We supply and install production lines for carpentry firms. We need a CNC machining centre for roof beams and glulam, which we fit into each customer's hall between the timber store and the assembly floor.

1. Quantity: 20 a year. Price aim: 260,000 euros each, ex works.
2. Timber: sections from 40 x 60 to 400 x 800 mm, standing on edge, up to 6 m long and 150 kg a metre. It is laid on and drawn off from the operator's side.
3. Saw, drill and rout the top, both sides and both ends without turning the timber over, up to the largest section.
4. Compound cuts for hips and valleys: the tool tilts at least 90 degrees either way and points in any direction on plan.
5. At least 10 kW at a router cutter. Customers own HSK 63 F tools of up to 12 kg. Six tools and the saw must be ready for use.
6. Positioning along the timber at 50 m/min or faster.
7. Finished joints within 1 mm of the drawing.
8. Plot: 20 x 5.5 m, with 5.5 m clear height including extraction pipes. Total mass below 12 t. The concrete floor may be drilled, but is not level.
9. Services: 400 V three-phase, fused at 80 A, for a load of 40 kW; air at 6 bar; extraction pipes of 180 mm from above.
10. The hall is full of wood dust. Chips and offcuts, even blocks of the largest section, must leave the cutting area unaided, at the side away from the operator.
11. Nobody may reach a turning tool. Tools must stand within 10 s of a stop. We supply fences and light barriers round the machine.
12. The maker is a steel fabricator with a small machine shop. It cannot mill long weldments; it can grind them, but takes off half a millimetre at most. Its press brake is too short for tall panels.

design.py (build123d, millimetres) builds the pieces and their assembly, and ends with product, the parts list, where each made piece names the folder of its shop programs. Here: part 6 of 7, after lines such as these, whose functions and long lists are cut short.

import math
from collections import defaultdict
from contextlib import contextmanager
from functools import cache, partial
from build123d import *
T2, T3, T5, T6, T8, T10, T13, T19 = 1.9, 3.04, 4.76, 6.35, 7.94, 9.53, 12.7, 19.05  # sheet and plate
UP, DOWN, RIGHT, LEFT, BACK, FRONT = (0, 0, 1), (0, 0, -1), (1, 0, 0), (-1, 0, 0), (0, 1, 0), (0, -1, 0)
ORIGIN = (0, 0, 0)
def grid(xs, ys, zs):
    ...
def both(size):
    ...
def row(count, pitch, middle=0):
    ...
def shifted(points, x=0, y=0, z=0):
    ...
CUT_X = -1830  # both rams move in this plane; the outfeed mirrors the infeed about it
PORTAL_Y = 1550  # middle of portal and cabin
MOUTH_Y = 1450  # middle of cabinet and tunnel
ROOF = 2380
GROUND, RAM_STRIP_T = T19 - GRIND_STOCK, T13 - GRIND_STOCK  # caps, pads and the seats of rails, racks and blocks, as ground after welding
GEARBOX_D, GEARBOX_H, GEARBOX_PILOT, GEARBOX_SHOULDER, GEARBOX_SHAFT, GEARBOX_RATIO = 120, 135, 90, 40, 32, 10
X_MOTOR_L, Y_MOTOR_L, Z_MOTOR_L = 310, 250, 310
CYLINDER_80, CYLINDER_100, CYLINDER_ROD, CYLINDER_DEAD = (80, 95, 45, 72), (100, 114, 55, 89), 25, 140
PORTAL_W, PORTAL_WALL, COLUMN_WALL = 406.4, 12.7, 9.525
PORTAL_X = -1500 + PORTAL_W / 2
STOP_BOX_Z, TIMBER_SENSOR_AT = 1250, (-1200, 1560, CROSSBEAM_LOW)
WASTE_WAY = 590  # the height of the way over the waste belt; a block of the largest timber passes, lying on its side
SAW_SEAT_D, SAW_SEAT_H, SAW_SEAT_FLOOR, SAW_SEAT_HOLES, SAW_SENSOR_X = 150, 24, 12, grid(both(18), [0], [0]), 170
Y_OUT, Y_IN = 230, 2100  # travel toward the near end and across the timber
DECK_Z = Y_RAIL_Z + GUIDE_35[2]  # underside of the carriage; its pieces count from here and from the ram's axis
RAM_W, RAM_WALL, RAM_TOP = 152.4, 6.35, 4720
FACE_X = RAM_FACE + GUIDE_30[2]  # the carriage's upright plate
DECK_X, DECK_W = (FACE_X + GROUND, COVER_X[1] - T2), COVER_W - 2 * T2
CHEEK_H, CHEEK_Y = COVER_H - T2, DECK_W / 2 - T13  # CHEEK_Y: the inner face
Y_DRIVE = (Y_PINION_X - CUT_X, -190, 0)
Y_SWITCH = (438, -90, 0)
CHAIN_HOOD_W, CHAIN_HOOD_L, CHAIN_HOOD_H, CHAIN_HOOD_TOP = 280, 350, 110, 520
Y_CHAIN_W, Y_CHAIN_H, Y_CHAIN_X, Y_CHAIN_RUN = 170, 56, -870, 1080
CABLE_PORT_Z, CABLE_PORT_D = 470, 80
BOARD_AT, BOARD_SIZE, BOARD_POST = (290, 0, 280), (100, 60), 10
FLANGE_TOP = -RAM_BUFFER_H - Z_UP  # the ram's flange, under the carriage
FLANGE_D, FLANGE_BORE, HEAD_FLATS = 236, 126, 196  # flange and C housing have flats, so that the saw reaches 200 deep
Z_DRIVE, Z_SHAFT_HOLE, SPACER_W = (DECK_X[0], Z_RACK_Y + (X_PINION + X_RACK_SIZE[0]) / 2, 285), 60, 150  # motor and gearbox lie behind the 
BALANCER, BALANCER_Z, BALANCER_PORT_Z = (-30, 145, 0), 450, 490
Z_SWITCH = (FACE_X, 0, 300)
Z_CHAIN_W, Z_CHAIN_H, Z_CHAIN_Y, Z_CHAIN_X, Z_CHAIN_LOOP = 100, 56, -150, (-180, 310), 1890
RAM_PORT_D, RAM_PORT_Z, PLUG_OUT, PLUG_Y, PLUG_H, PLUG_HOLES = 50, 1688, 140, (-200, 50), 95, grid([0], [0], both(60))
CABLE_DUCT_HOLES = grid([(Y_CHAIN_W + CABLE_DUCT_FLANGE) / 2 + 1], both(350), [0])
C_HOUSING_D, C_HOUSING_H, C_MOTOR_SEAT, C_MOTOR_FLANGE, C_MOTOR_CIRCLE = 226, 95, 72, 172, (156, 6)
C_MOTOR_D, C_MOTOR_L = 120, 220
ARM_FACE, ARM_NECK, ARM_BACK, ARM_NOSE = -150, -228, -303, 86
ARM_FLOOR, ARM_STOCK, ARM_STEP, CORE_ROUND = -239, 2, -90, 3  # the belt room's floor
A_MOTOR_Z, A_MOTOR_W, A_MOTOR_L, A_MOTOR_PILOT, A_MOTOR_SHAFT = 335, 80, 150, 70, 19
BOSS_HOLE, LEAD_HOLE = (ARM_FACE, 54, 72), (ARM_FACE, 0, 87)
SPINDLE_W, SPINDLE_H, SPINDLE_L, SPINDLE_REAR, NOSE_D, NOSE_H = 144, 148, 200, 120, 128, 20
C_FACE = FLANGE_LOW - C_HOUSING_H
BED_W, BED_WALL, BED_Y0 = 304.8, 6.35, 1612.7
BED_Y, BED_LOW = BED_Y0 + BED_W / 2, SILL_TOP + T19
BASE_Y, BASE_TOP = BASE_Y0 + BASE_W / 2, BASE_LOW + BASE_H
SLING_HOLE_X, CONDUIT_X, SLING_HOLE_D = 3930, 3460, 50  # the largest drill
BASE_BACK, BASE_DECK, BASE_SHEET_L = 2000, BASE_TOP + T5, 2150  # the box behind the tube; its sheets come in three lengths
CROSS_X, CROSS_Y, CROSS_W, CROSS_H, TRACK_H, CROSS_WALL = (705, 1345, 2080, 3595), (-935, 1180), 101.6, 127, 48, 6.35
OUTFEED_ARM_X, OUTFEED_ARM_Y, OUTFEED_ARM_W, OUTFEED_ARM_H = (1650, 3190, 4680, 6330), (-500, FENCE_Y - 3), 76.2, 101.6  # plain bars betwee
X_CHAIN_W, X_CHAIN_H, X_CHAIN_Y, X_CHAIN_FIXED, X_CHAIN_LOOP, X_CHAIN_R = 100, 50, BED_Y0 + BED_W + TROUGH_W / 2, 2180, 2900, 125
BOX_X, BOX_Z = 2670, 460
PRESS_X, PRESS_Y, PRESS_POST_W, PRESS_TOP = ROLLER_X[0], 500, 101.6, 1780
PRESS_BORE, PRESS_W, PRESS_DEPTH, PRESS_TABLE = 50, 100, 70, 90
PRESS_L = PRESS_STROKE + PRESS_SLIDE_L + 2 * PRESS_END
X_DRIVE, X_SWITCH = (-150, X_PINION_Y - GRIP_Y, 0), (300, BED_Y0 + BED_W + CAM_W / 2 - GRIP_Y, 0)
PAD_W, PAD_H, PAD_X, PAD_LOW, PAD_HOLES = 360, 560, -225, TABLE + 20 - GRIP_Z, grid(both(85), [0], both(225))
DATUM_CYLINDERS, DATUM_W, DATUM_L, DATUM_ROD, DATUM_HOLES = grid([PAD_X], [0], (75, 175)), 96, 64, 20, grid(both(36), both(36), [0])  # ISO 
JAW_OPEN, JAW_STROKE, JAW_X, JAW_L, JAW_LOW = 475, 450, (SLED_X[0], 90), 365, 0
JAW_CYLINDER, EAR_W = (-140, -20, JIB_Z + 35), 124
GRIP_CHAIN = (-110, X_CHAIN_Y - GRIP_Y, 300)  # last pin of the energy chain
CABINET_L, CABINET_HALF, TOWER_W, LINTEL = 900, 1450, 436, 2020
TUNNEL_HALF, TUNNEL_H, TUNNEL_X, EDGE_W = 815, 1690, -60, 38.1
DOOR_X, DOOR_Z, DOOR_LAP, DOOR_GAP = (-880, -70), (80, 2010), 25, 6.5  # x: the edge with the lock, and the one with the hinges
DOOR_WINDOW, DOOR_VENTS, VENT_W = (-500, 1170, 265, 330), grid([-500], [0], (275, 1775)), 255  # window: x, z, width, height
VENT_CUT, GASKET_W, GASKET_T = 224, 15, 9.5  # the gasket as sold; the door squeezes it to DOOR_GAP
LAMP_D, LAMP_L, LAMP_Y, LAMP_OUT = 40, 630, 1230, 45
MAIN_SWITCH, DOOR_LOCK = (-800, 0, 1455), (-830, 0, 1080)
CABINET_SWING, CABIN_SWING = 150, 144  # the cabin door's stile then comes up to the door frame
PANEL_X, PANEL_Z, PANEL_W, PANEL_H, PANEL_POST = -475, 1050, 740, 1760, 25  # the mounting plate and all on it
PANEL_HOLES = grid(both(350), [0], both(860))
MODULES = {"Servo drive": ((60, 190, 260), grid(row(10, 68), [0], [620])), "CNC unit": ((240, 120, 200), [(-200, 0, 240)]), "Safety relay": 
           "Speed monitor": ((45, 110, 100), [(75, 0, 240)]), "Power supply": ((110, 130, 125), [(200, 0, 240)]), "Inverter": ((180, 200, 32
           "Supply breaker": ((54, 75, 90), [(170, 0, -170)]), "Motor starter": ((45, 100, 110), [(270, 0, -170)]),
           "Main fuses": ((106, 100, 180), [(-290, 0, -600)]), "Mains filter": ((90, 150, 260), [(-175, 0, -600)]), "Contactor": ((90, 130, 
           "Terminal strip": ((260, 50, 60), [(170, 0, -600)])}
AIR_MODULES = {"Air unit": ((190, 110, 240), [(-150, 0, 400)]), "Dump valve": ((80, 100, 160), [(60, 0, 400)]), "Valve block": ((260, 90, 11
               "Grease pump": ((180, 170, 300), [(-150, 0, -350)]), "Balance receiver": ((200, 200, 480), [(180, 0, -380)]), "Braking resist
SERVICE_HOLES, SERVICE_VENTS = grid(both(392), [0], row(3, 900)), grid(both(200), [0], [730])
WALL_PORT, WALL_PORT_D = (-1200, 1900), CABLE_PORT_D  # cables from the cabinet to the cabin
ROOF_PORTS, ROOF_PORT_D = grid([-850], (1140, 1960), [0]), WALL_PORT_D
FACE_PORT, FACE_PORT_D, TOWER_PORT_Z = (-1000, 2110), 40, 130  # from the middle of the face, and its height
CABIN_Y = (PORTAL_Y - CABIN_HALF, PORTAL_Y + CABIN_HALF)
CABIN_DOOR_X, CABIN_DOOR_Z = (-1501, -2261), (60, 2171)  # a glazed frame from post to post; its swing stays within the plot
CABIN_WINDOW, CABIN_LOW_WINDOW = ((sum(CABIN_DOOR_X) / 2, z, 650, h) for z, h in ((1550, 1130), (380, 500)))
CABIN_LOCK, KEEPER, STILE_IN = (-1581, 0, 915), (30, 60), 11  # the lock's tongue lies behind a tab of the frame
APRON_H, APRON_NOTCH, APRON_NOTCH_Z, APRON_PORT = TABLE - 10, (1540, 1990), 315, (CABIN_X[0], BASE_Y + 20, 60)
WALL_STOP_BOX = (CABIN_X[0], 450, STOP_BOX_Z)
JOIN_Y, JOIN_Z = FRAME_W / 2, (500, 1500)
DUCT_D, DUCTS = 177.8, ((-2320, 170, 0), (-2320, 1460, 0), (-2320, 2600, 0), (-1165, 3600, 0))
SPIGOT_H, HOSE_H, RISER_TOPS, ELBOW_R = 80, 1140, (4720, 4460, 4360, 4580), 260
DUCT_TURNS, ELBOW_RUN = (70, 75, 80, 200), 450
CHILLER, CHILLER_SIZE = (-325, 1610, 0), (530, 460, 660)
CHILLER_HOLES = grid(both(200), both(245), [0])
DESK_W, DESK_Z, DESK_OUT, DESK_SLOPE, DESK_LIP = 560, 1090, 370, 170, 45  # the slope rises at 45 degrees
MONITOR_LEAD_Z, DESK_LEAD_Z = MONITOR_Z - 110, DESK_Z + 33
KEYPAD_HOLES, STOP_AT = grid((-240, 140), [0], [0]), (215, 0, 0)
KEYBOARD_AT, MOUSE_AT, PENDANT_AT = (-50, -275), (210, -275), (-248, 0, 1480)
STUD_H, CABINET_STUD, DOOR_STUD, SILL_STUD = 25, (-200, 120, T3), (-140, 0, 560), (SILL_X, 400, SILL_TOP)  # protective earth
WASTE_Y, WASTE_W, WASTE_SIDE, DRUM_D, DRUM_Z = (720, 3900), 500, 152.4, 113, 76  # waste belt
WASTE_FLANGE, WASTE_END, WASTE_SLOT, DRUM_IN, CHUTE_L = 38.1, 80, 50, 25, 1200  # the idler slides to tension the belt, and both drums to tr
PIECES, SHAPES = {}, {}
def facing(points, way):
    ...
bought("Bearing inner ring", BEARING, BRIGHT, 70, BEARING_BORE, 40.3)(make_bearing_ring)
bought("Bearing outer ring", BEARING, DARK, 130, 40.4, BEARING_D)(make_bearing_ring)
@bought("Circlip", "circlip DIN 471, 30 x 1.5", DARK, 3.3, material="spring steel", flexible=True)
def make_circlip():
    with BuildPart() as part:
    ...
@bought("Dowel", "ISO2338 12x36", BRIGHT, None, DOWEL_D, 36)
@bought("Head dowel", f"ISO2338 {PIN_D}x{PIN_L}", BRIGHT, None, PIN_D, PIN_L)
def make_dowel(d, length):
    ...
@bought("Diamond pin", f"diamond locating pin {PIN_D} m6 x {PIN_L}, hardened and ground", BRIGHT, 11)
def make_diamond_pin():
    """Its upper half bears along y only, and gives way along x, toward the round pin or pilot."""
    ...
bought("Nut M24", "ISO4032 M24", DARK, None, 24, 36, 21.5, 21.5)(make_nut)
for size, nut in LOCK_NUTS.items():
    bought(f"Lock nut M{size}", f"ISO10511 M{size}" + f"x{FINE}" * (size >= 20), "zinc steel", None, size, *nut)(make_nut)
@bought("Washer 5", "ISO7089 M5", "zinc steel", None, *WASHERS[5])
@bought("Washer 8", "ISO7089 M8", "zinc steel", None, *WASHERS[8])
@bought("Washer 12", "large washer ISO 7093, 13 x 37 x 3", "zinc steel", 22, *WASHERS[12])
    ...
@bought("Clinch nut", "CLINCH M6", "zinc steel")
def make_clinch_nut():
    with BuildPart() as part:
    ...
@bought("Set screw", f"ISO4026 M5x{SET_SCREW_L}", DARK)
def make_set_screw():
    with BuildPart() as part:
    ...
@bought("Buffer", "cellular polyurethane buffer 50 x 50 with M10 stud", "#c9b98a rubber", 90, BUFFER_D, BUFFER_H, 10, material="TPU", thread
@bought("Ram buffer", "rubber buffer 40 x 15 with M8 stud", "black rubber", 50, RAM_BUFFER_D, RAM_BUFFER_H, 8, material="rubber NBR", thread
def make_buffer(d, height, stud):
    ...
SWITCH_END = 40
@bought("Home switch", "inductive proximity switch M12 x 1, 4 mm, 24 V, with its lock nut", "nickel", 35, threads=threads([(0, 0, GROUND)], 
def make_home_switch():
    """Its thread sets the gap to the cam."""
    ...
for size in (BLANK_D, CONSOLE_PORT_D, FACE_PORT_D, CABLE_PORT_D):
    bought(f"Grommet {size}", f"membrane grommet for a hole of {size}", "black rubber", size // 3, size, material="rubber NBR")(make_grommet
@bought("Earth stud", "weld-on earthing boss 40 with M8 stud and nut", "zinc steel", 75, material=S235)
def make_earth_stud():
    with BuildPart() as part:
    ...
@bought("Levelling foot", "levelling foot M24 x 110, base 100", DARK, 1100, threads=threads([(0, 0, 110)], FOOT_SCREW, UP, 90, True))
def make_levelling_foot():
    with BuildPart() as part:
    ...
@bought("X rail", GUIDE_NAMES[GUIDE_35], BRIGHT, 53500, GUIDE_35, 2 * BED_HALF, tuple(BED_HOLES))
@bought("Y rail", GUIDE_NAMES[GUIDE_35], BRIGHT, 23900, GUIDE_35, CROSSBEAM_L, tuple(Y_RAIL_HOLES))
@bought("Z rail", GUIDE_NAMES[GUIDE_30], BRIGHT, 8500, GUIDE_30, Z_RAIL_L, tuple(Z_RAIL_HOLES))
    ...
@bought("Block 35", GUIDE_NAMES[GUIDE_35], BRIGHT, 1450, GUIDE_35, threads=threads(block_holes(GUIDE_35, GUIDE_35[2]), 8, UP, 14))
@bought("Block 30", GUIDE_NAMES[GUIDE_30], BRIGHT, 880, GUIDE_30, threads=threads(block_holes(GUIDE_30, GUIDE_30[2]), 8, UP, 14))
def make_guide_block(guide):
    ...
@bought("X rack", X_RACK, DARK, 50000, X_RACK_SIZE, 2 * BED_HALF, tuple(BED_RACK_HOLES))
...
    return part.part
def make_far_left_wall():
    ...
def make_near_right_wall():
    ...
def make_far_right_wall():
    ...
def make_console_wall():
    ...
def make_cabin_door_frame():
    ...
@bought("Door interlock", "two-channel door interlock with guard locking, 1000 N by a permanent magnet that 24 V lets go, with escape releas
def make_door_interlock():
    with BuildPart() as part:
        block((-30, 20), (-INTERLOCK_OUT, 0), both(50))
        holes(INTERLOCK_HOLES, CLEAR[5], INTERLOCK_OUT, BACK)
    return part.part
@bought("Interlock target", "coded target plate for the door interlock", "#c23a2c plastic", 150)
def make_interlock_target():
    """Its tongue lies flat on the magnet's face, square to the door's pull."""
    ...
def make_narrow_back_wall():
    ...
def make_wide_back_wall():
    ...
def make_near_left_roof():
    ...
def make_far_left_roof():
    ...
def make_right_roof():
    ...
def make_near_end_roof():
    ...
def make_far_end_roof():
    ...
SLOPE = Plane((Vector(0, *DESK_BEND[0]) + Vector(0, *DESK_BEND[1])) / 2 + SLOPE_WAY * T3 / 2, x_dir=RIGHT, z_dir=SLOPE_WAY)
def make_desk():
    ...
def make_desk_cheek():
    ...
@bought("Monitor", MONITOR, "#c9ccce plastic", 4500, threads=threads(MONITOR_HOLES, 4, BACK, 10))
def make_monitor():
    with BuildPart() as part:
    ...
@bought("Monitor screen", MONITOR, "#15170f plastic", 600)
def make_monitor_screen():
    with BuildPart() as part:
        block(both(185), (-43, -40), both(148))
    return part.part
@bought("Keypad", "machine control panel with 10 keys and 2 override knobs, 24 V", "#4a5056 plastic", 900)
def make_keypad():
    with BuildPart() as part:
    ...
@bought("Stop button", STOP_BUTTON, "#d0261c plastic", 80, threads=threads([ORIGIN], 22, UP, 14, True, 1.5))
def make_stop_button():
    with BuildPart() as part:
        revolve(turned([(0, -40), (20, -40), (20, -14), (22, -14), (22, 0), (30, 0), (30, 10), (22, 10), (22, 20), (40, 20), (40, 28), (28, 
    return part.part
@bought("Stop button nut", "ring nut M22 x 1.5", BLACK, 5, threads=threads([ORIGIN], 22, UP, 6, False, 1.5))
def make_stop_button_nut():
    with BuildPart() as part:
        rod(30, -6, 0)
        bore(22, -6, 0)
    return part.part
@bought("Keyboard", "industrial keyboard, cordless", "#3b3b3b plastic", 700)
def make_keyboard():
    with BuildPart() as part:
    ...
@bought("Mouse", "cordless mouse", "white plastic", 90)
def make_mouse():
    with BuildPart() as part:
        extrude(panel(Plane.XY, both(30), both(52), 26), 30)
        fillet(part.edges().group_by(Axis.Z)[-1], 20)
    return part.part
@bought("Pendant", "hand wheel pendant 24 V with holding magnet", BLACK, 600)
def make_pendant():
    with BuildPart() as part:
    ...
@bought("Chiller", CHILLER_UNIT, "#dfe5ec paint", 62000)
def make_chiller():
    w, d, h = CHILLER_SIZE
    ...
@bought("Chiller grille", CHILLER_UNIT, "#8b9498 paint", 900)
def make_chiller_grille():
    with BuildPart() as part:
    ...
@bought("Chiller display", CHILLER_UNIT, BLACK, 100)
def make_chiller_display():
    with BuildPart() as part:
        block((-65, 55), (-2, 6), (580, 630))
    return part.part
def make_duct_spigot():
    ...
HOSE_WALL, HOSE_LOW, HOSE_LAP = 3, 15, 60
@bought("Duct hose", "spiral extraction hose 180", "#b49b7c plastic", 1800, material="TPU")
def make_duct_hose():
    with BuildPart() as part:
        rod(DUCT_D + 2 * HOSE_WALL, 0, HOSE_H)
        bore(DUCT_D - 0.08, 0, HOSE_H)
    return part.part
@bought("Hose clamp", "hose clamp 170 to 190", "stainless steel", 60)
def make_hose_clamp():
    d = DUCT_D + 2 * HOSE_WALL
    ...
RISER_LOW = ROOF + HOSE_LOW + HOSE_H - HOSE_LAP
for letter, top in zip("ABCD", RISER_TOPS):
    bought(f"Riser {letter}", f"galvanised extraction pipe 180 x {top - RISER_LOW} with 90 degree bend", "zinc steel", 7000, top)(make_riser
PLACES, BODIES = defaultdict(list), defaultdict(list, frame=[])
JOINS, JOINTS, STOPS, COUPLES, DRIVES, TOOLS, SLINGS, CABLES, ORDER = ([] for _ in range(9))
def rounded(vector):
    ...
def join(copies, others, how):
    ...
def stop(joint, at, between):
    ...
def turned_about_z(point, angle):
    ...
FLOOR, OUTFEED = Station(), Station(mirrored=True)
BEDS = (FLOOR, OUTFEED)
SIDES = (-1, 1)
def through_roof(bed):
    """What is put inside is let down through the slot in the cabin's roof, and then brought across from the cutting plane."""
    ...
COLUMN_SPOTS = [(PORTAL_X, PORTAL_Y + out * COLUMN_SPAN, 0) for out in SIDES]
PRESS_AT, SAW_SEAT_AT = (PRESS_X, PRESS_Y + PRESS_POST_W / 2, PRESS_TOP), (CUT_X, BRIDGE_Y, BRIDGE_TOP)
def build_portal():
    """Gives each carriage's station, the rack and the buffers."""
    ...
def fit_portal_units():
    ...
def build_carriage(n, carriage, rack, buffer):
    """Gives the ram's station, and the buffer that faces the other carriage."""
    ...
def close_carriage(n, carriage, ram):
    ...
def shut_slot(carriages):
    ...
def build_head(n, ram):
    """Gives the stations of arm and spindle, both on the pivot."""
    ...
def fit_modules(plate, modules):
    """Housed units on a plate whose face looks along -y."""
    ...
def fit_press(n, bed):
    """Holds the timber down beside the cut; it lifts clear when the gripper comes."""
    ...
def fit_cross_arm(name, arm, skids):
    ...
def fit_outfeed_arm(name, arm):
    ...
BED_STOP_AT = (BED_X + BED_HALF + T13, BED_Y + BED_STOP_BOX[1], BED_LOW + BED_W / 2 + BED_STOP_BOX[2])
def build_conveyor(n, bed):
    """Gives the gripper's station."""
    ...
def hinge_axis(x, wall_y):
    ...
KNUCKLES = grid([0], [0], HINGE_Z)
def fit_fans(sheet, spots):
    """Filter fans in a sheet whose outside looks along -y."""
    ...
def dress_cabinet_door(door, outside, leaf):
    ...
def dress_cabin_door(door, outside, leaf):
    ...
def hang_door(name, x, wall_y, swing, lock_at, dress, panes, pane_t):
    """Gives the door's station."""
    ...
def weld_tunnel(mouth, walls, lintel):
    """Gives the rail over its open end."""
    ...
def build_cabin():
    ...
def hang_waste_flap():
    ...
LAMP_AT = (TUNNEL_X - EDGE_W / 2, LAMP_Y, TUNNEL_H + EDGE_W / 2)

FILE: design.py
def build_cabinet():
    with FLOOR.bench("cabinet", RIGHT, 300):
        soffit = FLOOR.put("Soffit", (0, MOUTH_Y, LINTEL))
        walls = FLOOR.weld("Tower wall", soffit, *grid([-CABINET_L / 2], [MOUTH_Y + y for y in both(MOUTH_HALF + T3 / 2)], [0]), way=DOWN)
        skins = [[FLOOR.weld(name, soffit + [wall], turned_about_z((x, MOUTH_Y, 0), turn), way=way)[0] for wall, turn in zip(walls, (0, 180))]
                 for name, x, way in (("Cabinet face", -T3 / 2, RIGHT), ("Cabinet back", T3 / 2 - CABINET_L, LEFT))]
        frames = []
        for out, wall, *sides, name, modules in zip(SIDES, walls, *skins, ("Mounting plate", "Air plate"), (MODULES, AIR_MODULES)):
            floor = FLOOR.weld("Tower floor", sides + [wall], (0, MOUTH_Y + out * (CABINET_HALF - TOWER_W / 2), 0), way=DOWN)
            plate = FLOOR.at(turned_about_z((PANEL_X, MOUTH_Y + out * (MOUTH_HALF + T3), PANEL_Z), 90 + 90 * out))
            plate.weld("Panel stud", [wall], *facing(PANEL_HOLES, FRONT), way=FRONT)
            if modules is MODULES:
                FLOOR.weld("Earth stud", floor, CABINET_STUD)
                frames += FLOOR.weld("Door frame", sides, way=FRONT)
                hinge_axis(DOOR_X, 0).weld("Hinge pin half", frames, *KNUCKLES, way=FRONT)
            else:
                frames += join(FLOOR.clinched("Service frame", (0, 2 * CABINET_HALF, 0), shifted(SERVICE_HOLES, DOOR_MIDDLE[0], -T3, DOOR_MIDDLE[2]), FRONT, BACK), sides, "weld")
            plate.put(name, (0, -PANEL_POST, 0), way=FRONT, travel=TOWER_W)
            plate.screws(shifted(PANEL_HOLES, y=-PANEL_POST - T6), 8, 20, FRONT)
            fit_modules(plate.at((0, -PANEL_POST - T6, 0)), modules)
        roof = join(FLOOR.clinched("Cabinet roof", (0, 0, ROOF), shifted(ROOF_NUTS, z=-T3), DOWN, UP), skins[0] + skins[1] + frames, "weld")
        rail = weld_tunnel(FLOOR, skins[1], skins[1])
        join(FLOOR.put("Tunnel lamp", LAMP_AT, travel=30), rail, "magnet")
        FLOOR.grommets(shifted(ROOF_PORTS, z=ROOF), ROOF_PORT_D, UP, roof)
        for x, (y, z), d, way, sheets in ((0, FACE_PORT, FACE_PORT_D, RIGHT, skins[0]), (-CABINET_L, WALL_PORT, WALL_PORT_D, LEFT, skins[1])):
            FLOOR.grommets(grid([x], (MOUTH_Y + y, MOUTH_Y - y), [z]), d, way, sheets)
        for out, wall in zip(SIDES, walls):
            FLOOR.grommets([(-CABINET_L / 2, MOUTH_Y + out * MOUTH_HALF, TOWER_PORT_Z)], WALL_PORT_D, (0, -out, 0), [wall])
    FLOOR.screws(grid(INNER_X[:1], (JOIN_Y, 2 * CABINET_HALF - JOIN_Y), JOIN_Z), 6, 10, RIGHT)
    service = FLOOR.at((DOOR_MIDDLE[0], 2 * CABINET_HALF, DOOR_MIDDLE[2]))
    with service.bench("service cover", BACK):
        service.put("Service cover")
        fit_fans(service.at(turned_about_z((0, T3, 0), 180)), SERVICE_VENTS)
    service.screws(shifted(SERVICE_HOLES, y=T3), 6, 12, BACK)


def fit_roof_units():
    cable_duct = FLOOR.at((Y_CHAIN_X, PORTAL_Y, ROOF))
    cable_duct.put("Cable duct")
    cable_duct.screws(shifted(CABLE_DUCT_HOLES, z=T2), 6, 10)
    chiller = FLOOR.at((*CHILLER[:2], ROOF))
    front = (0, -CHILLER_SIZE[1] / 2, 0)
    chiller.step(chiller.copies("Chiller") + chiller.copies("Chiller grille", front) + chiller.copies("Chiller display", front))
    chiller.screws(shifted(CHILLER_HOLES, z=4), 6, 12)
    for letter, spot, turn, spigot in zip("ABCD", DUCTS, DUCT_TURNS, range(1, 5)):
        duct = FLOOR.at(turned_about_z(spot, turn))
        hose = duct.put("Duct hose", (0, 0, ROOF + HOSE_LOW))
        clamps = [duct.put("Hose clamp", (0, 0, z), travel=RISER_LOW + HOSE_LAP + 20 - z)[0] for z in (ROOF + SPIGOT_H / 2, RISER_LOW + HOSE_LAP / 3)]
        riser = duct.put(f"Riser {letter}", (0, 0, RISER_LOW))
        join(clamps, hose, "clamp")
        join(riser + [f"Duct spigot-{spigot}"], hose, "press")


def build_machine():
    carriages, rack, buffers = build_portal()
    build_cabin()
    rams, facing_buffers = zip(*(build_carriage(n, carriage, rack, buffer) for n, (carriage, buffer) in enumerate(zip(carriages, buffers), 1)))
    stop("Y1", Y_IN, list(facing_buffers))
    stop("Y2", -Y_IN, list(facing_buffers))
    heads = [build_head(n, ram) for n, ram in enumerate(rams, 1)]
    fit_portal_units()
    build_cabinet()
    grippers = [build_conveyor(n, bed) for n, bed in enumerate(BEDS, 1)]
    for k, (x, outfeed_x) in enumerate(zip(CROSS_X, OUTFEED_ARM_X), 1):
        fit_cross_arm(f"cross arm {k}", FLOOR.at((x, 0, 0)), x in CROSS_X[::3])
        fit_outfeed_arm(f"outfeed arm {k}", OUTFEED.at((outfeed_x, 0, 0)))
    hang_waste_flap()
    for n, (carriage, ram, bed) in enumerate(zip(carriages, rams, BEDS), 1):
        with through_roof(bed):
            fit_press(n, bed)
        close_carriage(n, carriage, ram)
    shut_slot(carriages)
    door = hang_door("Cabinet door", DOOR_X, 0, CABINET_SWING, DOOR_LOCK, dress_cabinet_door, {"Cabinet pane": DOOR_WINDOW}, T5)
    hang_door("Cabin door", CABIN_DOOR_X, CABIN_Y[0], CABIN_SWING, CABIN_LOCK, dress_cabin_door, {"Cabin pane": CABIN_WINDOW, "Low cabin pane": CABIN_LOW_WINDOW}, T8)
    fit_roof_units()
    wire_machine(carriages, rams, heads, grippers, door)


# ================================================================ cables and hoses
ORANGE_CABLE, GREY_CABLE, BLACK_CABLE, AIR_HOSE, WATER_HOSE = "#e2711d rubber", "#8a8f94 rubber", "black rubber", "#2a78c8 plastic", "#d8d8d8 plastic"
EARTH_WIRE = "green rubber"
HARNESS = {"Y": (13, -25, 0), "Z": (13, 25, 0), "C": (10, -12, 10), "board": (7, 10, 12), "balance": (12, -23, 13), "grease": (6, 22, 11), "C switch": (5, -12, -12), **HEAD_LANES}
SHEATHS = {"board": GREY_CABLE, "switch": GREY_CABLE, "C switch": GREY_CABLE, "signals": GREY_CABLE, "air": AIR_HOSE, "balance": AIR_HOSE, "grease": BLACK_CABLE, "flow": WATER_HOSE, "return": WATER_HOSE}
LOOM_Y, LOOM_Z = 120, 2110  # in front of the modules; in the lintel
PLATE_OUT = MOUTH_HALF + T3 + PANEL_POST + T6
CONDUIT_D = 24
LOOP_X, LOOP_Z, DOOR_LANES = -400, (700, 1000), ((-140, 60), (-110, 95))  # the main switch's two cables hang slack, and rise on the door beside its hinges


def on(station, *points, radius=0):
    """Corners of a cable's way."""
    return [(station.body, station.point(p), radius) for p in points]


def lay(d, finish, corners, bend=None):
    """Runs straight from corner to corner, and round each at the corner's own radius, at bend, or at four diameters."""
    legs = [b[1] - a[1] for a, b in zip(corners, corners[1:])]
    through = [[corners[0][0], rounded(corners[0][1]), rounded(legs[0].normalized())]]
    wanted = [0, *(max(radius, bend or 4 * d) * math.tan(math.radians(a.get_angle(b) / 2)) for (_, _, radius), a, b in zip(corners[1:], legs, legs[1:])), 0]
    shares = [0.98 * leg.length / max(a + b, 0.98 * leg.length) for leg, a, b in zip(legs, wanted, wanted[1:])]
    for k, ((body, point, radius), before, after) in enumerate(zip(corners[1:], legs, legs[1:])):
        back = wanted[k + 1] * min(shares[k:k + 2])
        a, b = before.normalized(), after.normalized()
        crown = (b - a).normalized() * back * math.tan(math.radians(a.get_angle(b) / 4)) if radius else None
        stops = [(-a * back, a), *([(crown, (a + b).normalized())] if radius else []), (b * back, b)] if back > 1 else [(Vector(), b)]
        through += [[body, rounded(point + offset), rounded(way)] for offset, way in stops]
    CABLES.append({"d": d, "finish": finish, "through": through + [[corners[-1][0], rounded(corners[-1][1]), rounded(legs[-1].normalized())]]})


def beside(trunk, across, u, v):
    """The way that keeps the place (u, v) in a bundle; u counts along across at its start."""
    ways = [(b[1] - a[1]).normalized() for a, b in zip(trunk, trunk[1:])]
    offset, lane = Vector(across) * u + ways[0].cross(Vector(across)) * v, []
    for (body, point, radius), before, after in zip(trunk, ways[:1] + ways, ways + ways[-1:]):
        mitre = (before + after).normalized()
        lane.append((body, point + offset - before * offset.dot(mitre) / before.dot(mitre), radius))
        offset -= mitre * 2 * offset.dot(mitre)
    return lane


def socket(name, copy=0, across=0, up=0):
    """A module's plug, and the corner in front of it."""
    near = name in MODULES
    (_, depth, height), places = (MODULES if near else AIR_MODULES)[name]
    x, _, z = places[copy]
    out = -1 if near else 1
    spot = (PANEL_X - out * (x + across), PANEL_Z + z - height / 4 + up)
    return on(FLOOR, (spot[0], MOUTH_Y + out * (PLATE_OUT + depth), spot[1]), (spot[0], MOUTH_Y + out * (CABINET_HALF - LOOM_Y), spot[1]))


def raised(corners, z):
    return corners + on(FLOOR, (corners[-1][1].X, corners[-1][1].Y, z))


def wire_carriage(n, carriage, ram, arm, head):
    out, port, across = SIDES[n - 1], ROOF_PORTS[n - 1], (RIGHT, LEFT)[n - 1]
    x, bend_y, upper = port[0] - CUT_X, out * (Y_CHAIN_LOOP + Y_CHAIN_R), CHAIN_HOOD_TOP - T3 - Y_CHAIN_H / 2
    (far, near), top = Z_CHAIN_X, Z_CHAIN_LOOP + (Z_CHAIN_X[1] - Z_CHAIN_X[0]) / 2
    to_cover = (on(FLOOR, (*port[:2], LOOM_Z + 20), (*port[:2], ROOF + Y_CHAIN_H / 2)) + on(carriage, (x, bend_y, ROOF + Y_CHAIN_H / 2 - DECK_Z), (x, bend_y, upper), radius=Y_CHAIN_R + 12)
                + on(carriage, (x, out * 90, upper), (x, 0, CABLE_PORT_Z), (700, 0, CABLE_PORT_Z)))
    to_ram = (on(carriage, (580, Z_CHAIN_Y, CABLE_PORT_Z), (near - 10, Z_CHAIN_Y, CABLE_PORT_Z), (near - 10, Z_CHAIN_Y, Z_CHAIN_FOOT - 30), (near, Z_CHAIN_Y, Z_CHAIN_FOOT + 60))
              + on(ram, (near, Z_CHAIN_Y, top), (far, Z_CHAIN_Y, top), radius=(near - far) / 2 + 12)
              + on(ram, (far, Z_CHAIN_Y, RAM_PORT_Z + PLUG_H / 2)))
    in_ram = on(ram, (-RAM_W / 2, 0, RAM_PORT_Z), (0, 0, RAM_PORT_Z), (0, 0, 420))
    belt_room = ARM_BACK + 18
    in_arm = on(ram, (0, 0, 420)) + on(arm, (0, 0, ARM_CEILING - 19), (-30, 58, ARM_CEILING - 19), (-145, 58, 345), (-185, 58, 272), (-210, 0, 272), (belt_room, 0, 272), (belt_room, 0, 120))
    to_spindle = on(arm, (belt_room, 0, 120), (belt_room, 0, 0), (ARM_FACE - 20, 0, 0)) + on(head, (20 - SPINDLE_W / 2, 0, 0))
    in_cover = len(to_cover)
    board = (BOARD_AT[0], BOARD_POST + 14 - CHEEK_Y, BOARD_AT[2])
    y_plug, z_plug = (Y_DRIVE[0] + 25, Y_DRIVE[1], GROUND + GEARBOX_H + Y_MOTOR_L + 25), (Z_DRIVE[0] + T10 + GEARBOX_H + Z_MOTOR_L + 25, Z_DRIVE[1] + 25, Z_DRIVE[2])
    c_plug, air, grease = (-44, 0, C_FACE + C_MOTOR_SEAT + C_MOTOR_L + 20), (BALANCER[1], BALANCER_PORT_Z), (30, 150)
    ends = {"Y": (in_cover, on(carriage, (640, -90, 540), (*y_plug[:2], 540), y_plug)), "Z": (in_cover, on(carriage, (700, z_plug[1], 410), (700, *z_plug[1:]), z_plug)),
            "board": (in_cover, on(carriage, (620, -100, 400), (620, -275, 400), (board[0] + 120, board[1], 400), (board[0] + 120, *board[1:]), (board[0] + 44, *board[1:]))),
            "balance": (in_cover, on(carriage, (620, air[0], CABLE_PORT_Z), (300, air[0], CABLE_PORT_Z), (300, *air), (BALANCER[0] + CYLINDER_80[1] / 2, *air))),
            # its branches to the blocks and the pinions are left out
            "grease": (in_cover, on(carriage, (620, grease[0], 420), (360, grease[0], 420), (360, *grease), (DECK_X[0], *grease)))}
    head_ends = {"C": (len(in_ram), on(ram, (*c_plug[:2], 300), c_plug)), "A": (len(in_ram) + 1, on(arm, (ARM_FLOOR + A_MOTOR_L + A_SOCKET[2], 0, A_MOTOR_Z + A_SOCKET[0]))),
                 "switch": (-len(to_spindle), on(arm, (belt_room, *LEAD_HOLE[1:]), LEAD_HOLE))}
    sources = {axis: socket("Servo drive", 4 * (n - 1) + k) for k, axis in enumerate("YZCA")}
    sources.update({name: socket(unit, 0, 20 * n) for name, unit in (("board", "CNC unit"), ("air", "Valve block"), ("balance", "Balance receiver"), ("grease", "Grease pump"))},
                   spindle=socket("Inverter", n - 1), signals=socket("Speed monitor", 0, 10 * out, 30))
    jacks = {"switch": board[0], "C switch": board[0] - 25}
    for name, (d, u, v) in HARNESS.items():
        sheath, lane = SHEATHS.get(name, ORANGE_CABLE), beside(to_cover + to_ram, across, u, v)
        count, tail = ends.get(name, (len(lane), []))
        if name in jacks:
            start = on(carriage, (jacks[name], board[1], board[2] + 24), (jacks[name], board[1], 420), (board[0] + 110, Z_CHAIN_Y - 20, CABLE_PORT_Z)) + lane[in_cover + 1:]
        else:
            source = sources.get(name) or on(FLOOR, (CHILLER[0] + 2 * v, CHILLER[1] + 15 * out, ROOF))
            start = raised(source, LOOM_Z - 50) + on(FLOOR, (lane[0][1].X, lane[0][1].Y, LOOM_Z - 50)) + lane[1:count]
        lay(d, sheath, start + tail, 3.1 * d)
        if name in ("C", *HEAD_LANES):  # on from the head's plug
            lane = beside(in_ram, UP, u, v)[:-1] + beside(in_arm, RIGHT, u, v)[:-1] + beside(to_spindle, LEFT, u, v)
            count, tail = head_ends.get(name, (len(lane), []))
            lay(d, sheath, lane[:count] + tail, 3.1 * d)
    wall, rim, low = -RAM_W / 2 - 3, -FLANGE_D / 2 - 10, C_FACE - 4
    lay(5, GREY_CABLE, on(ram, (wall, 30, RAM_PORT_Z - PLUG_H / 2), (wall, 30, 200), (wall, 0, 60), (wall, 0, FLANGE_TOP + 3), (rim, 0, FLANGE_TOP + 3), (rim, 0, low), (-95, 0, low)), 16)
    (y_jack, z_jack), (x, y, _), behind = (board[0] + 25, board[0] - 25), Y_SWITCH, FACE_X + SWITCH_END
    lay(5, GREY_CABLE, on(carriage, (y_jack, board[1], board[2] - 24), (y_jack, board[1], 90), (y_jack, y, 90), (x, y, 90), (x, y, SWITCH_END)))
    lay(5, GREY_CABLE, on(carriage, (z_jack, board[1], board[2] - 24), (z_jack, board[1], 215), (behind + 25, board[1] + 40, 215), (behind + 25, *Z_SWITCH[1:]), (behind, *Z_SWITCH[1:])))


def wire_conveyor(n, bed, gripper):
    port = (-CABINET_L / 2, TOWER_W - 150, TOWER_PORT_Z)
    if n == 1:
        feed = on(FLOOR, port, (port[0], BASE_Y, TOWER_PORT_Z))
    else:
        feed = cabin_way(-15) + on(FLOOR, (-1000, 235, 20), (-1000, -480, 20), (-2414, -480, 20), (-2414, 800, 20), (-2414, BASE_Y + 8, APRON_PORT[2]), (-2620, BASE_Y + 8, APRON_PORT[2]), (-3000, BASE_Y, TOWER_PORT_Z))
    (width, depth, height), ((box_x, _, _),) = BED_MODULES["Terminal box"]
    box_x, box_y = BOX_X + box_x, BED_Y0 - T10 - depth / 2
    rise = on(bed, (CONDUIT_X, BASE_Y, TOWER_PORT_Z), (CONDUIT_X, BASE_Y, BASE_TOP + 70), (CONDUIT_X - 150, BASE_Y + 60, BASE_TOP + 90), (CONDUIT_X - 150, box_y - 40, 380), radius=110)
    conduit = feed + rise + on(bed, (CONDUIT_X - 150, box_y - 120, 560), (box_x + 300, box_y - 60, 570), (box_x, box_y, 590), (box_x, box_y, BOX_Z + height / 2))
    for d, source in ((CONDUIT_D, socket("Servo drive", 7 + n)), (9, socket("CNC unit", 0, 85 + 12 * n)), (6, socket("Safety relay", 0, 12 * n + 14))):  # the signals' leads run in the motor's conduit
        lay(d, BLACK_CABLE, raised(source, TOWER_PORT_Z if n == 1 else WALL_PORT[1]) + conduit, 4 * CONDUIT_D)
    turn = GRIP_CHAIN[0] - 140
    back, sag = X_CHAIN_LOOP + X_CHAIN_R, [(X_CHAIN_LOOP + x, X_CHAIN_Y, X_CHAIN_Z + z) for x, z, _ in upper_run().positions(row(14, 0.07, 0.545))]
    low = (BASE_DECK + BED_LOW) / 2
    trunk = (on(bed, (box_x - 40, box_y, BOX_Z - height / 2), (box_x - 40, box_y, low), (box_x - 40, X_CHAIN_Y, low), (box_x - 40, X_CHAIN_Y, 480), (1850, X_CHAIN_Y, 480), (1850, X_CHAIN_Y, X_CHAIN_Z))
             + on(bed, (back, X_CHAIN_Y, X_CHAIN_Z), (back, X_CHAIN_Y, X_CHAIN_Z + 2 * X_CHAIN_R), radius=X_CHAIN_R + 12) + on(bed, *sag)
             + on(gripper, GRIP_CHAIN, (turn, *GRIP_CHAIN[1:])))
    plug, switch = (X_DRIVE[0] - 25, X_DRIVE[1], GROUND + GEARBOX_H + X_MOTOR_L + 25), (*X_SWITCH[:2], SWITCH_END)
    lay(15, ORANGE_CABLE, trunk + on(gripper, (turn, GRIP_CHAIN[1], 560), (*plug[:2], 560), plug))
    lay(5, GREY_CABLE, beside(trunk, bed.way(RIGHT), 0, 11) + on(gripper, (turn, switch[1], 120), (*switch[:2], 120), switch))
    sensor, barrel = JAW_SENSOR_LEAD, (JAW_CYLINDER[0] - CYLINDER_100[1] / 2, JAW_CYLINDER[1] + 200, JAW_CYLINDER[2])
    datum_x, (lower, upper) = PAD_X - DATUM_W / 2, (z for _, _, z in DATUM_CYLINDERS)
    for u, v, tail in ((0, -11, [(turn, 250, sensor[2]), (sensor[0], 40, sensor[2]), (sensor[0], -T19, sensor[2])]), (11, 0, [(turn, barrel[1], barrel[2]), barrel]),
                    (-11, 0, [(turn - 70, 250, GRIP_CHAIN[2]), (turn - 70, 32, upper + 30), (datum_x, 32, upper + 30)])):
        lay(5, GREY_CABLE, beside(trunk, bed.way(RIGHT), u, v) + on(gripper, *tail))
    box_end, behind = box_x + width / 2, BED_Y0 + BED_W + 4
    lay(6, GREY_CABLE, on(bed, (box_end - 20, box_y, BOX_Z - height / 2), (box_end - 20, box_y, 300), (box_end - 20, behind, 300), (box_end - 20, behind, 420), (BED_STOP_AT[0] + 30, behind, 420),
                          (BED_STOP_AT[0] + 30, BED_STOP_AT[1] + 100, BED_STOP_AT[2]), (BED_STOP_AT[0] + 30, BED_STOP_AT[1] + 36, BED_STOP_AT[2])))
    (_, depth, height), ((valve_x, _, _),) = BED_MODULES["Jaw valve"]
    valve = (BOX_X + valve_x, BED_Y0 - T10 - depth / 2)
    lay(5, GREY_CABLE, on(bed, (box_end, valve[1], BOX_Z), (valve[0] - 55, valve[1], BOX_Z)))
    for d, v, y in ((8, -25, 10), (8, 25, JAW_STROKE + 110), (6, -17, 12), (6, 17, DATUM_L - 12)):
        hose = on(bed, (valve[0] + v, valve[1], BOX_Z - height / 2), (valve[0] + v, valve[1], low)) + beside(trunk, bed.way(RIGHT), 0, v)[2:]
        if d == 8:
            inlet = (JAW_CYLINDER[0], JAW_CYLINDER[1] + y, JAW_CYLINDER[2] - CYLINDER_100[1] / 2)
            lay(d, AIR_HOSE, hose + on(gripper, (inlet[0], GRIP_CHAIN[1] + v, 760), (*inlet[:2], 760), inlet))
        else:  # to the upper datum cylinder, and by a tee to the lower
            lay(d, AIR_HOSE, hose + on(gripper, (turn - 60, 250 + v, GRIP_CHAIN[2]), (turn - 60, y, upper), (datum_x, y, upper)))
            lay(d, AIR_HOSE, on(gripper, (datum_x, y, upper - 10), (datum_x - 30, y, upper - 10), (datum_x - 30, y, lower), (datum_x, y, lower)))
    return on(bed, (CONDUIT_X + 18, BASE_Y, TOWER_PORT_Z + 40), (CONDUIT_X + 18, BASE_Y, 620 - 80), (valve[0] + 200, valve[1] - 40, 570), (*valve, 570), (*valve, BOX_Z + height / 2))


def cabin_way(y, z=0):
    """Through the cabinet's back into the cabin."""
    return on(FLOOR, (-780, MOUTH_Y + WALL_PORT[0] + y, WALL_PORT[1] + z), (-1000, MOUTH_Y + WALL_PORT[0] + y, WALL_PORT[1] + z))

def wire_cabinet(door):
    switch, port = from_hinge([MAIN_SWITCH], DOOR_X)[0], (MOUTH_Y + FACE_PORT[0], FACE_PORT[1])
    terminals = [on(door, (*lane, low), (*lane, switch[2] + z), (switch[0] + 150, 60, switch[2] + z), (switch[0] + 20, 60, switch[2] + z)) for lane, low, z in zip(DOOR_LANES, LOOP_Z, both(15))]
    mains = on(FLOOR, (20, 2750, 0), (20, 2750, ROOF - 30), (20, 900, ROOF - 30), (110, *port), (LOOP_X, *port), (LOOP_X, LOOM_Y, port[1]), (LOOP_X, LOOM_Y, LOOP_Z[1]))
    lay(26, GREY_CABLE, mains + terminals[1])
    stud = on(FLOOR, *shifted([CABINET_STUD], z=STUD_H + 80), *shifted([CABINET_STUD], z=STUD_H))
    lay(9, EARTH_WIRE, on(FLOOR, (LOOP_X, LOOM_Y, switch[2] + 350), (*CABINET_STUD[:2], switch[2] + 150)) + stud[1:])  # it leaves the supply cable's sheath above the main switch
    lay(9, EARTH_WIRE, socket("Terminal strip", 0, 125) + stud)
    lay(5, EARTH_WIRE, stud[::-1] + on(FLOOR, (-370, 140, 320)) + on(door, *shifted([DOOR_STUD], y=STUD_H + 60), *shifted([DOOR_STUD], y=STUD_H)))  # with slack for the open door
    lay(9, EARTH_WIRE, raised(stud[::-1] + on(FLOOR, (-780, LOOM_Y - 20, 180)), WALL_PORT[1]) + cabin_way(14) + on(FLOOR, (-1000, SILL_STUD[1], 450), (*SILL_STUD[:2], 450), *shifted([SILL_STUD], z=STUD_H)))
    lay(26, BLACK_CABLE, raised(socket("Main fuses", 0, 25), LOOP_Z[0]) + terminals[0], 80)
    feeds = [(10, up, "Main fuses", "Mains filter", "Contactor", "Terminal strip") for up in (0, 13, 26)]  # three cores of 25 mm2
    for d, up, *units in (*feeds, (16, 40, "Mains filter", "Supply breaker"), (9, 0, "Supply breaker", "Power supply"), (9, 0, "Terminal strip", "Motor starter"),
                          (7, -14, "Power supply", "CNC unit", "Safety relay", "Contactor"), (9, 14, "Power supply", "Servo drive"), (7, 0, "Safety relay", "Servo drive"),
                          (6, -10, "Safety relay", "Speed monitor", "CNC unit", "Motor starter")):
        for source, load in zip(units, units[1:]):
            lay(d, BLACK_CABLE, socket(source, 0, -d, up) + socket(load, 0, d, up)[::-1], 3.1 * d)
    drives = [(name, k) for name in ("Servo drive", "Inverter") for k in range(len(MODULES[name][1]))]
    for name, k in drives:
        d, place = (16, 60 * k - 70) if name == "Inverter" else (10, 20 * k - 110)
        lay(d, BLACK_CABLE, socket("Terminal strip", 0, place, d) + socket(name, k, 16)[::-1])
    for first, second in zip(drives, drives[1:]):  # bus, 24 V, safe torque off and the DC link, drawn as one lead
        lay(9, GREY_CABLE, socket(*first, -16) + socket(*second, -16)[::-1], 28)
    lay(6, GREY_CABLE, socket("CNC unit", 0, -60) + socket("Servo drive", 0, -16)[::-1])
    for x, _, z in from_hinge(DOOR_VENTS, DOOR_X):
        lay(5, GREY_CABLE, socket("Power supply", 0, -30) + on(door, (-60, 90, z), (x + 160, 50, z), (x + VENT_CUT / 2 - 1, 50, z)))
    for k, (d, source, across, load) in enumerate(((7, "CNC unit", 70, "Valve block"), (7, "CNC unit", 85, "Grease pump"), (6, "Safety relay", -30, "Dump valve"), (10, "Inverter", -50, "Braking resistor"))):
        lay(d, GREY_CABLE, raised(socket(source, 0, across), LOOM_Z + 15 * k) + raised(socket(load, 0, -25), LOOM_Z + 15 * k)[::-1])
    for x, _, z in shifted(SERVICE_VENTS, *DOOR_MIDDLE):
        fan = (x, 2 * CABINET_HALF - 45, z + VENT_CUT / 2 - 1)
        lay(5, GREY_CABLE, raised(socket("Power supply", 0, 30), LOOM_Z - 20) + on(FLOOR, (*fan[:2], LOOM_Z - 20), fan))
    lamp, side = shifted([LAMP_AT], LAMP_OUT, -LAMP_L / 2, LAMP_D / 2)[0], (TUNNEL_X - EDGE_W - 12, MOUTH_Y - TUNNEL_HALF - 8)
    lay(5, BLACK_CABLE, raised(socket("Power supply", 0, 45), TOWER_PORT_Z + 25)
        + on(FLOOR, *grid([-CABINET_L / 2], (TOWER_W - 150, side[1]), [TOWER_PORT_Z + 25]), (*side, TOWER_PORT_Z + 25), (*side, lamp[2]), (lamp[0], lamp[1] - 150, lamp[2]), lamp))
    lay(12, BLACK_CABLE, raised(socket("Terminal strip", 0, 110), LOOM_Z) + on(FLOOR, (*CHILLER[:2], LOOM_Z), (*CHILLER[:2], ROOF)))
    lay(16, AIR_HOSE, on(FLOOR, (12, 2700, 0), (12, 2700, port[1] - 100), (90, 2 * MOUTH_Y - port[0], port[1]), (-200, 2 * MOUTH_Y - port[0], port[1])) + raised(socket("Air unit"), port[1])[::-1])
    for source, load, x in (("Air unit", "Dump valve", 20), ("Dump valve", "Valve block", 90), ("Air unit", "Balance receiver", -50)):
        lay(12, AIR_HOSE, socket(source, 0, x / 4, 30) + socket(load, 0, x)[::-1])


def wire_portal():
    """Stop boxes, sensors and pressure rollers."""
    x, high, (_, near, _), (_, far, _) = -1020, WALL_PORT[1], *shifted(COLUMN_SPOTS, y=-PORTAL_W / 2 - 30)
    floor = [(x, -470, high), (x, -470, 50), (-2414, -470, 50)]
    timber, saw = shifted([TIMBER_SENSOR_AT], 15, 0, -25)[0], shifted([SAW_SEAT_AT], SAW_SENSOR_X, 15, 14)[0]
    leads = [("Safety relay", [(x, y, high), (x, y, STOP_BOX_Z), (PORTAL_X + 36, y, STOP_BOX_Z)]) for y in (near, far)]
    leads += [("Safety relay", [*floor, (-2414, WALL_STOP_BOX[1], 50), (-2414, *WALL_STOP_BOX[1:]), WALL_STOP_BOX]), ("CNC unit", [(x, timber[1], high), (x, *timber[1:]), timber]),
              ("Speed monitor", [(x, saw[1] + 60, high), (x, saw[1] + 60, saw[2]), (saw[0], saw[1] + 60, saw[2]), saw])]
    for k, (source, way) in enumerate(leads):
        lay(6, GREY_CABLE, raised(socket(source, 0, 6 * k - 12, 15), high - 8) + cabin_way(8 * k - 28, -8) + on(FLOOR, *way))
    port_y, side, z = MOUTH_Y - WALL_PORT[0], PRESS_AT[1] + 25, PRESS_TOP - PRESS_L + 45
    for n, (bed, way) in enumerate(zip(BEDS, ([(x, side, high), (x, side, z)], [*floor, (-2414, side, 50), (-2414, side, z)]))):
        trunk = on(FLOOR, (-780, port_y + 24 * n - 12, high), (x, port_y + 24 * n - 12, high), *way) + on(bed, (PRESS_X + PRESS_W / 2, side, z))
        for d, u, finish in ((8, -10, AIR_HOSE), (8, 10, AIR_HOSE), (5, 0, GREY_CABLE)):
            lay(d, finish, raised(socket("Valve block", 0, u - 60 - 40 * n, 30), high + u) + beside(trunk, UP, u, 0))


def wire_cabin():
    wall, lane = CABIN_Y[0], CABIN_Y[0] + 130
    slope = FLOOR.at((CONSOLE_X, wall, DESK_Z)).at(SLOPE)
    leads = [("CNC unit", 8, (CONSOLE_X, MONITOR_LEAD_Z), []), ("CNC unit", 6, (CONSOLE_X + PENDANT_AT[0], PENDANT_AT[2] - 60), []), ("CNC unit", 8, (CONSOLE_X, DESK_LEAD_Z), on(slope, (0, 0, -70), ORIGIN)),
             ("Safety relay", 6, (CONSOLE_X + STOP_AT[0], DESK_LEAD_Z), on(slope, (*STOP_AT[:2], -70), (*STOP_AT[:2], -40))), ("Safety relay", 6, INTERLOCK[::2], [])]
    for k, (source, d, (x, z), tail) in enumerate(leads):
        y, high = 12 * k - 12, WALL_PORT[1] + 20
        way = raised(socket(source, 0, 4 * k - 8), high) + cabin_way(y - 12, 20) + on(FLOOR, (-1000, lane, high), (x, lane, high), (x, lane, z))[:3 if abs(z - high) > 50 else 2]
        lay(d, GREY_CABLE, way + (tail or on(FLOOR, (x, wall, z))))
    side, gap, drum = CUT_X + WASTE_W / 2 + 22, CUT_X + (WASTE_W - DRUM_IN) / 2, WASTE_Y[1]
    lay(9, BLACK_CABLE, raised(socket("Motor starter", 0, -10), WALL_PORT[1] - 20) + cabin_way(12, -20)
        + on(FLOOR, (-1000, 262, 20), (-1000, 3520, 20), (side, 3520, 40), (side, drum - 140, 40), (side + 45, drum - 70, 6), (side + 45, drum, 6), (gap, drum, 6), (gap, drum, DRUM_Z - 12.5)), 28)


def wire_machine(carriages, rams, heads, grippers, door):
    for n, (carriage, ram, (arm, head)) in enumerate(zip(carriages, rams, heads), 1):
        wire_carriage(n, carriage, ram, arm, head)
    valves = [wire_conveyor(n, bed, gripper) for n, (bed, gripper) in enumerate(zip(BEDS, grippers), 1)]
    jambs = [MOUTH_Y + y for y in both(MOUTH_HALF - 10)]
    source = [raised(socket("Valve block", 0, -x), TOWER_PORT_Z) + on(FLOOR, (x - CABINET_L / 2, 2 * CABINET_HALF - LOOM_Y - 100, TOWER_PORT_Z), (x - CABINET_L / 2, jambs[1] - 70, TOWER_PORT_Z)) for x in both(15)]
    mouth = on(FLOOR, (-15, jambs[1], TOWER_PORT_Z), (-15, jambs[1], LINTEL - 10), (-15, jambs[0], LINTEL - 10), (-15, jambs[0], 30), (200, BASE_Y, TOWER_PORT_Z + 40))
    lay(12, AIR_HOSE, source[1] + mouth + valves[0])
    behind = on(FLOOR, (-500, 2150, 20), (-1020, 2150, 10), (-1020, 3560, 10), (-1020, 3560, WASTE_WAY + 60), (-2414, 3560, WASTE_WAY + 60), (-2414, 3560, 20), (-2414, 1400, 20),
                (-2414, BASE_Y + 40, APRON_PORT[2]), (-2620, BASE_Y + 40, APRON_PORT[2]), (-3000, BASE_Y + 40, TOWER_PORT_Z + 40))
    lay(12, AIR_HOSE, source[0] + behind + valves[1])
    wire_cabinet(door)
    wire_portal()
    wire_cabin()


if __name__ == "__main__":
    build_machine()

    assembly = Compound(children=[
        *[place * SHAPES["Middle blind"]() for place in PLACES["Middle blind"]],  # Middle blind
        *[place * make_sill() for place in PLACES["Sill"]],  # Sill
        *[place * SHAPES["Earth stud"]() for place in PLACES["Earth stud"]],  # Earth stud
        *[place * make_sill_tie() for place in PLACES["Sill tie"]],  # Sill tie
        *[place * make_bridge_post() for place in PLACES["Bridge post"]],  # Bridge post
        *[place * make_sill_bridge() for place in PLACES["Sill bridge"]],  # Sill bridge
        *[place * make_sill_foot() for place in PLACES["Sill foot"]],  # Sill foot
        *[place * make_press_post() for place in PLACES["Press post"]],  # Press post
        *[place * make_column() for place in PLACES["Column"]],  # Column
        *[place * make_column_foot() for place in PLACES["Column foot"]],  # Column foot
        *[place * make_column_cap() for place in PLACES["Column cap"]],  # Column cap
        *[place * make_waste_slider() for place in PLACES["Waste slider"]],  # Waste slider
        *[place * make_waste_side() for place in PLACES["Waste side"]],  # Waste side
        *[place * make_drum_plate() for place in PLACES["Drum plate"]],  # Drum plate
        *[place * SHAPES["Drum motor axle"]() for place in PLACES["Drum motor axle"]],  # Drum motor axle
        *[place * SHAPES["Drum motor shell"]() for place in PLACES["Drum motor shell"]],  # Drum motor shell
        *[place * SHAPES["Washer 12"]() for place in PLACES["Washer 12"]],  # Washer 12
        *[place * SHAPES["Screw M12x30"]() for place in PLACES["Screw M12x30"]],  # Screw M12x30
        *[place * SHAPES["Idler axle"]() for place in PLACES["Idler axle"]],  # Idler axle
        *[place * SHAPES["Idler shell"]() for place in PLACES["Idler shell"]],  # Idler shell
        *[place * make_chute() for place in PLACES["Chute"]],  # Chute
        *[place * SHAPES["Waste belt"]() for place in PLACES["Waste belt"]],  # Waste belt
        *[place * make_magazine_comb() for place in PLACES["Magazine comb"]],  # Magazine comb
        *[place * SHAPES["Tool fork"]() for place in PLACES["Tool fork"]],  # Tool fork
        *[place * SHAPES["Screw M6x16"]() for place in PLACES["Screw M6x16"]],  # Screw M6x16
        *[place * SHAPES["Collet chuck"]() for place in PLACES["Collet chuck"]],  # Collet chuck
        *[place * SHAPES["Collet 20"]() for place in PLACES["Collet 20"]],  # Collet 20
        *[place * SHAPES["Collet nut"]() for place in PLACES["Collet nut"]],  # Collet nut
        *[place * SHAPES["Router cutter"]() for place in PLACES["Router cutter"]],  # Router cutter
        *[place * SHAPES["Collet 10"]() for place in PLACES["Collet 10"]],  # Collet 10
        *[place * SHAPES["Auger"]() for place in PLACES["Auger"]],  # Auger
        *[place * SHAPES["Stop box"]() for place in PLACES["Stop box"]],  # Stop box
        *[place * SHAPES["Screw M5x10"]() for place in PLACES["Screw M5x10"]],  # Screw M5x10
        *[place * SHAPES["Dowel"]() for place in PLACES["Dowel"]],  # Dowel
        *[place * make_crossbeam() for place in PLACES["Crossbeam"]],  # Crossbeam
        *[place * make_crossbeam_pad() for place in PLACES["Crossbeam pad"]],  # Crossbeam pad
        *[place * make_crossbeam_strip() for place in PLACES["Crossbeam strip"]],  # Crossbeam strip
        *[place * make_y_rack_strip() for place in PLACES["Y rack strip"]],  # Y rack strip
        *[place * make_crossbeam_end() for place in PLACES["Crossbeam end"]],  # Crossbeam end
        *[place * make_home_cam() for place in PLACES["Home cam"]],  # Home cam
        *[place * make_slot_ledge() for place in PLACES["Slot ledge"]],  # Slot ledge
        *[place * make_roof_lug() for place in PLACES["Roof lug"]],  # Roof lug
        *[place * SHAPES["Screw M16x35"]() for place in PLACES["Screw M16x35"]],  # Screw M16x35
        *[place * SHAPES["Block 35"]() for place in PLACES["Block 35"]],  # Block 35
        *[place * SHAPES["Y rail"]() for place in PLACES["Y rail"]],  # Y rail
        *[place * SHAPES["Screw M8x30"]() for place in PLACES["Screw M8x30"]],  # Screw M8x30
        *[place * SHAPES["Y rack"]() for place in PLACES["Y rack"]],  # Y rack
        *[place * SHAPES["Screw M6x25"]() for place in PLACES["Screw M6x25"]],  # Screw M6x25
        *[place * SHAPES["Buffer"]() for place in PLACES["Buffer"]],  # Buffer
        *[place * make_end_rail() for place in PLACES["End rail"]],  # End rail
        *[place * make_long_rail() for place in PLACES["Long rail"]],  # Long rail
        *[place * make_cabin_post() for place in PLACES["Cabin post"]],  # Cabin post
        *[place * make_joining_post() for place in PLACES["Joining post"]],  # Joining post
        *[place * make_near_left_wall() for place in PLACES["Near left wall"]],  # Near left wall
        *[place * make_outfeed_header() for place in PLACES["Outfeed header"]],  # Outfeed header
        *[place * make_far_left_wall() for place in PLACES["Far left wall"]],  # Far left wall
        *[place * make_outfeed_apron() for place in PLACES["Outfeed apron"]],  # Outfeed apron
        *[place * make_tunnel_side() for place in PLACES["Tunnel side"]],  # Tunnel side
        *[place * make_tunnel_top() for place in PLACES["Tunnel top"]],  # Tunnel top
        *[place * make_tunnel_post() for place in PLACES["Tunnel post"]],  # Tunnel post
        *[place * make_tunnel_rail() for place in PLACES["Tunnel rail"]],  # Tunnel rail
        *[place * make_anchor_plate() for place in PLACES["Anchor plate"]],  # Anchor plate
        *[place * make_near_right_wall() for place in PLACES["Near right wall"]],  # Near right wall
        *[place * make_far_right_wall() for place in PLACES["Far right wall"]],  # Far right wall
        *[place * make_cabin_door_frame() for place in PLACES["Cabin door frame"]],  # Cabin door frame
        *[place * SHAPES["Hinge pin half"]() for place in PLACES["Hinge pin half"]],  # Hinge pin half
        *[place * make_console_wall() for place in PLACES["Console wall"]],  # Console wall
        *[place * make_wide_back_wall() for place in PLACES["Wide back wall"]],  # Wide back wall
        *[place * make_narrow_back_wall() for place in PLACES["Narrow back wall"]],  # Narrow back wall
        *[place * make_near_left_roof() for place in PLACES["Near left roof"]],  # Near left roof
        *[place * make_duct_spigot() for place in PLACES["Duct spigot"]],  # Duct spigot
        *[place * make_far_left_roof() for place in PLACES["Far left roof"]],  # Far left roof
        *[place * make_right_roof() for place in PLACES["Right roof"]],  # Right roof
        *[place * make_near_end_roof() for place in PLACES["Near end roof"]],  # Near end roof
        *[place * make_far_end_roof() for place in PLACES["Far end roof"]],  # Far end roof
        *[place * make_desk_cheek() for place in PLACES["Desk cheek"]],  # Desk cheek
        *[place * make_desk() for place in PLACES["Desk"]],  # Desk
        *[place * SHAPES["Grommet 30"]() for place in PLACES["Grommet 30"]],  # Grommet 30
        *[place * SHAPES["Keypad"]() for place in PLACES["Keypad"]],  # Keypad
        *[place * SHAPES["Screw M5x20"]() for place in PLACES["Screw M5x20"]],  # Screw M5x20
        *[place * SHAPES["Lock nut M5"]() for place in PLACES["Lock nut M5"]],  # Lock nut M5
        *[place * SHAPES["Stop button"]() for place in PLACES["Stop button"]],  # Stop button
        *[place * SHAPES["Stop button nut"]() for place in PLACES["Stop button nut"]],  # Stop button nut
        *[place * SHAPES["Monitor"]() for place in PLACES["Monitor"]],  # Monitor
        *[place * SHAPES["Monitor screen"]() for place in PLACES["Monitor screen"]],  # Monitor screen
        *[place * SHAPES["Screw M4x10"]() for place in PLACES["Screw M4x10"]],  # Screw M4x10
        *[place * SHAPES["Pendant"]() for place in PLACES["Pendant"]],  # Pendant
        *[place * SHAPES["Keyboard"]() for place in PLACES["Keyboard"]],  # Keyboard
        *[place * SHAPES["Mouse"]() for place in PLACES["Mouse"]],  # Mouse
        *[place * SHAPES["Grommet 80"]() for place in PLACES["Grommet 80"]],  # Grommet 80
        *[place * SHAPES["Grommet 22"]() for place in PLACES["Grommet 22"]],  # Grommet 22
        *[place * SHAPES["Screw M5x16"]() for place in PLACES["Screw M5x16"]],  # Screw M5x16
        *[place * SHAPES["Door interlock"]() for place in PLACES["Door interlock"]],  # Door interlock
        *[place * SHAPES["Screw M5x50"]() for place in PLACES["Screw M5x50"]],  # Screw M5x50
        *[place * SHAPES["Screw M6x10"]() for place in PLACES["Screw M6x10"]],  # Screw M6x10
        *[place * make_carriage_deck() for place in PLACES["Carriage deck"]],  # Carriage deck
        *[place * make_carriage_face() for place in PLACES["Carriage face"]],  # Carriage face
        *[place * make_carriage_cheek() for place in PLACES["Carriage cheek"]],  # Carriage cheek
        *[place * make_collar_end() for place in PLACES["Collar end"]],  # Collar end
        *[place * make_carriage_rib() for place in PLACES["Carriage rib"]],  # Carriage rib
        *[place * make_balancer_shelf() for place in PLACES["Balancer shelf"]],  # Balancer shelf
        *[place * make_striker() for place in PLACES["Striker"]],  # Striker
        *[place * make_buffer_post() for place in PLACES["Buffer post"]],  # Buffer post
        *[place * SHAPES["Board spacer"]() for place in PLACES["Board spacer"]],  # Board spacer
        *[place * make_sensor_board() for place in PLACES["Sensor board"]],  # Sensor board
        *[place * SHAPES["Screw M4x20"]() for place in PLACES["Screw M4x20"]],  # Screw M4x20
        *[place * SHAPES["Home switch"]() for place in PLACES["Home switch"]],  # Home switch
        *[place * SHAPES["Ram buffer"]() for place in PLACES["Ram buffer"]],  # Ram buffer
        *[place * SHAPES["Balance barrel"]() for place in PLACES["Balance barrel"]],  # Balance barrel
        *[place * SHAPES["Balance rod"]() for place in PLACES["Balance rod"]],  # Balance rod
        *[place * SHAPES["Screw M10x35"]() for place in PLACES["Screw M10x35"]],  # Screw M10x35
        *[place * make_gearbox_spacer() for place in PLACES["Gearbox spacer"]],  # Gearbox spacer
        *[place * SHAPES["Gearbox"]() for place in PLACES["Gearbox"]],  # Gearbox
        *[place * SHAPES["Gearbox output"]() for place in PLACES["Gearbox output"]],  # Gearbox output
        *[place * SHAPES["Gearbox input"]() for place in PLACES["Gearbox input"]],  # Gearbox input
        *[place * SHAPES["Washer 8"]() for place in PLACES["Washer 8"]],  # Washer 8
        *[place * SHAPES["Screw M8x40"]() for place in PLACES["Screw M8x40"]],  # Screw M8x40
        *[place * SHAPES["Z pinion"]() for place in PLACES["Z pinion"]],  # Z pinion
        *[place * SHAPES["Screw M12x20"]() for place in PLACES["Screw M12x20"]],  # Screw M12x20
        *[place * SHAPES["Z motor"]() for place in PLACES["Z motor"]],  # Z motor
        *[place * SHAPES["Z rotor"]() for place in PLACES["Z rotor"]],  # Z rotor
        *[place * SHAPES["Screw M8x25"]() for place in PLACES["Screw M8x25"]],  # Screw M8x25
        *[place * make_ram_flange() for place in PLACES["Ram flange"]],  # Ram flange
        *[place * make_ram() for place in PLACES["Ram"]],  # Ram
        *[place * make_ram_cap() for place in PLACES["Ram cap"]],  # Ram cap
        *[place * make_ram_strip() for place in PLACES["Ram strip"]],  # Ram strip
        *[place * make_balance_lug() for place in PLACES["Balance lug"]],  # Balance lug
        *[place * make_ram_chain_bracket() for place in PLACES["Ram chain bracket"]],  # Ram chain bracket
        *[place * SHAPES["Head plug"]() for place in PLACES["Head plug"]],  # Head plug
        *[place * make_ram_cam() for place in PLACES["Ram cam"]],  # Ram cam
        *[place * SHAPES["Block 30"]() for place in PLACES["Block 30"]],  # Block 30
        *[place * SHAPES["Z rail"]() for place in PLACES["Z rail"]],  # Z rail
        *[place * SHAPES["Z rack"]() for place in PLACES["Z rack"]],  # Z rack
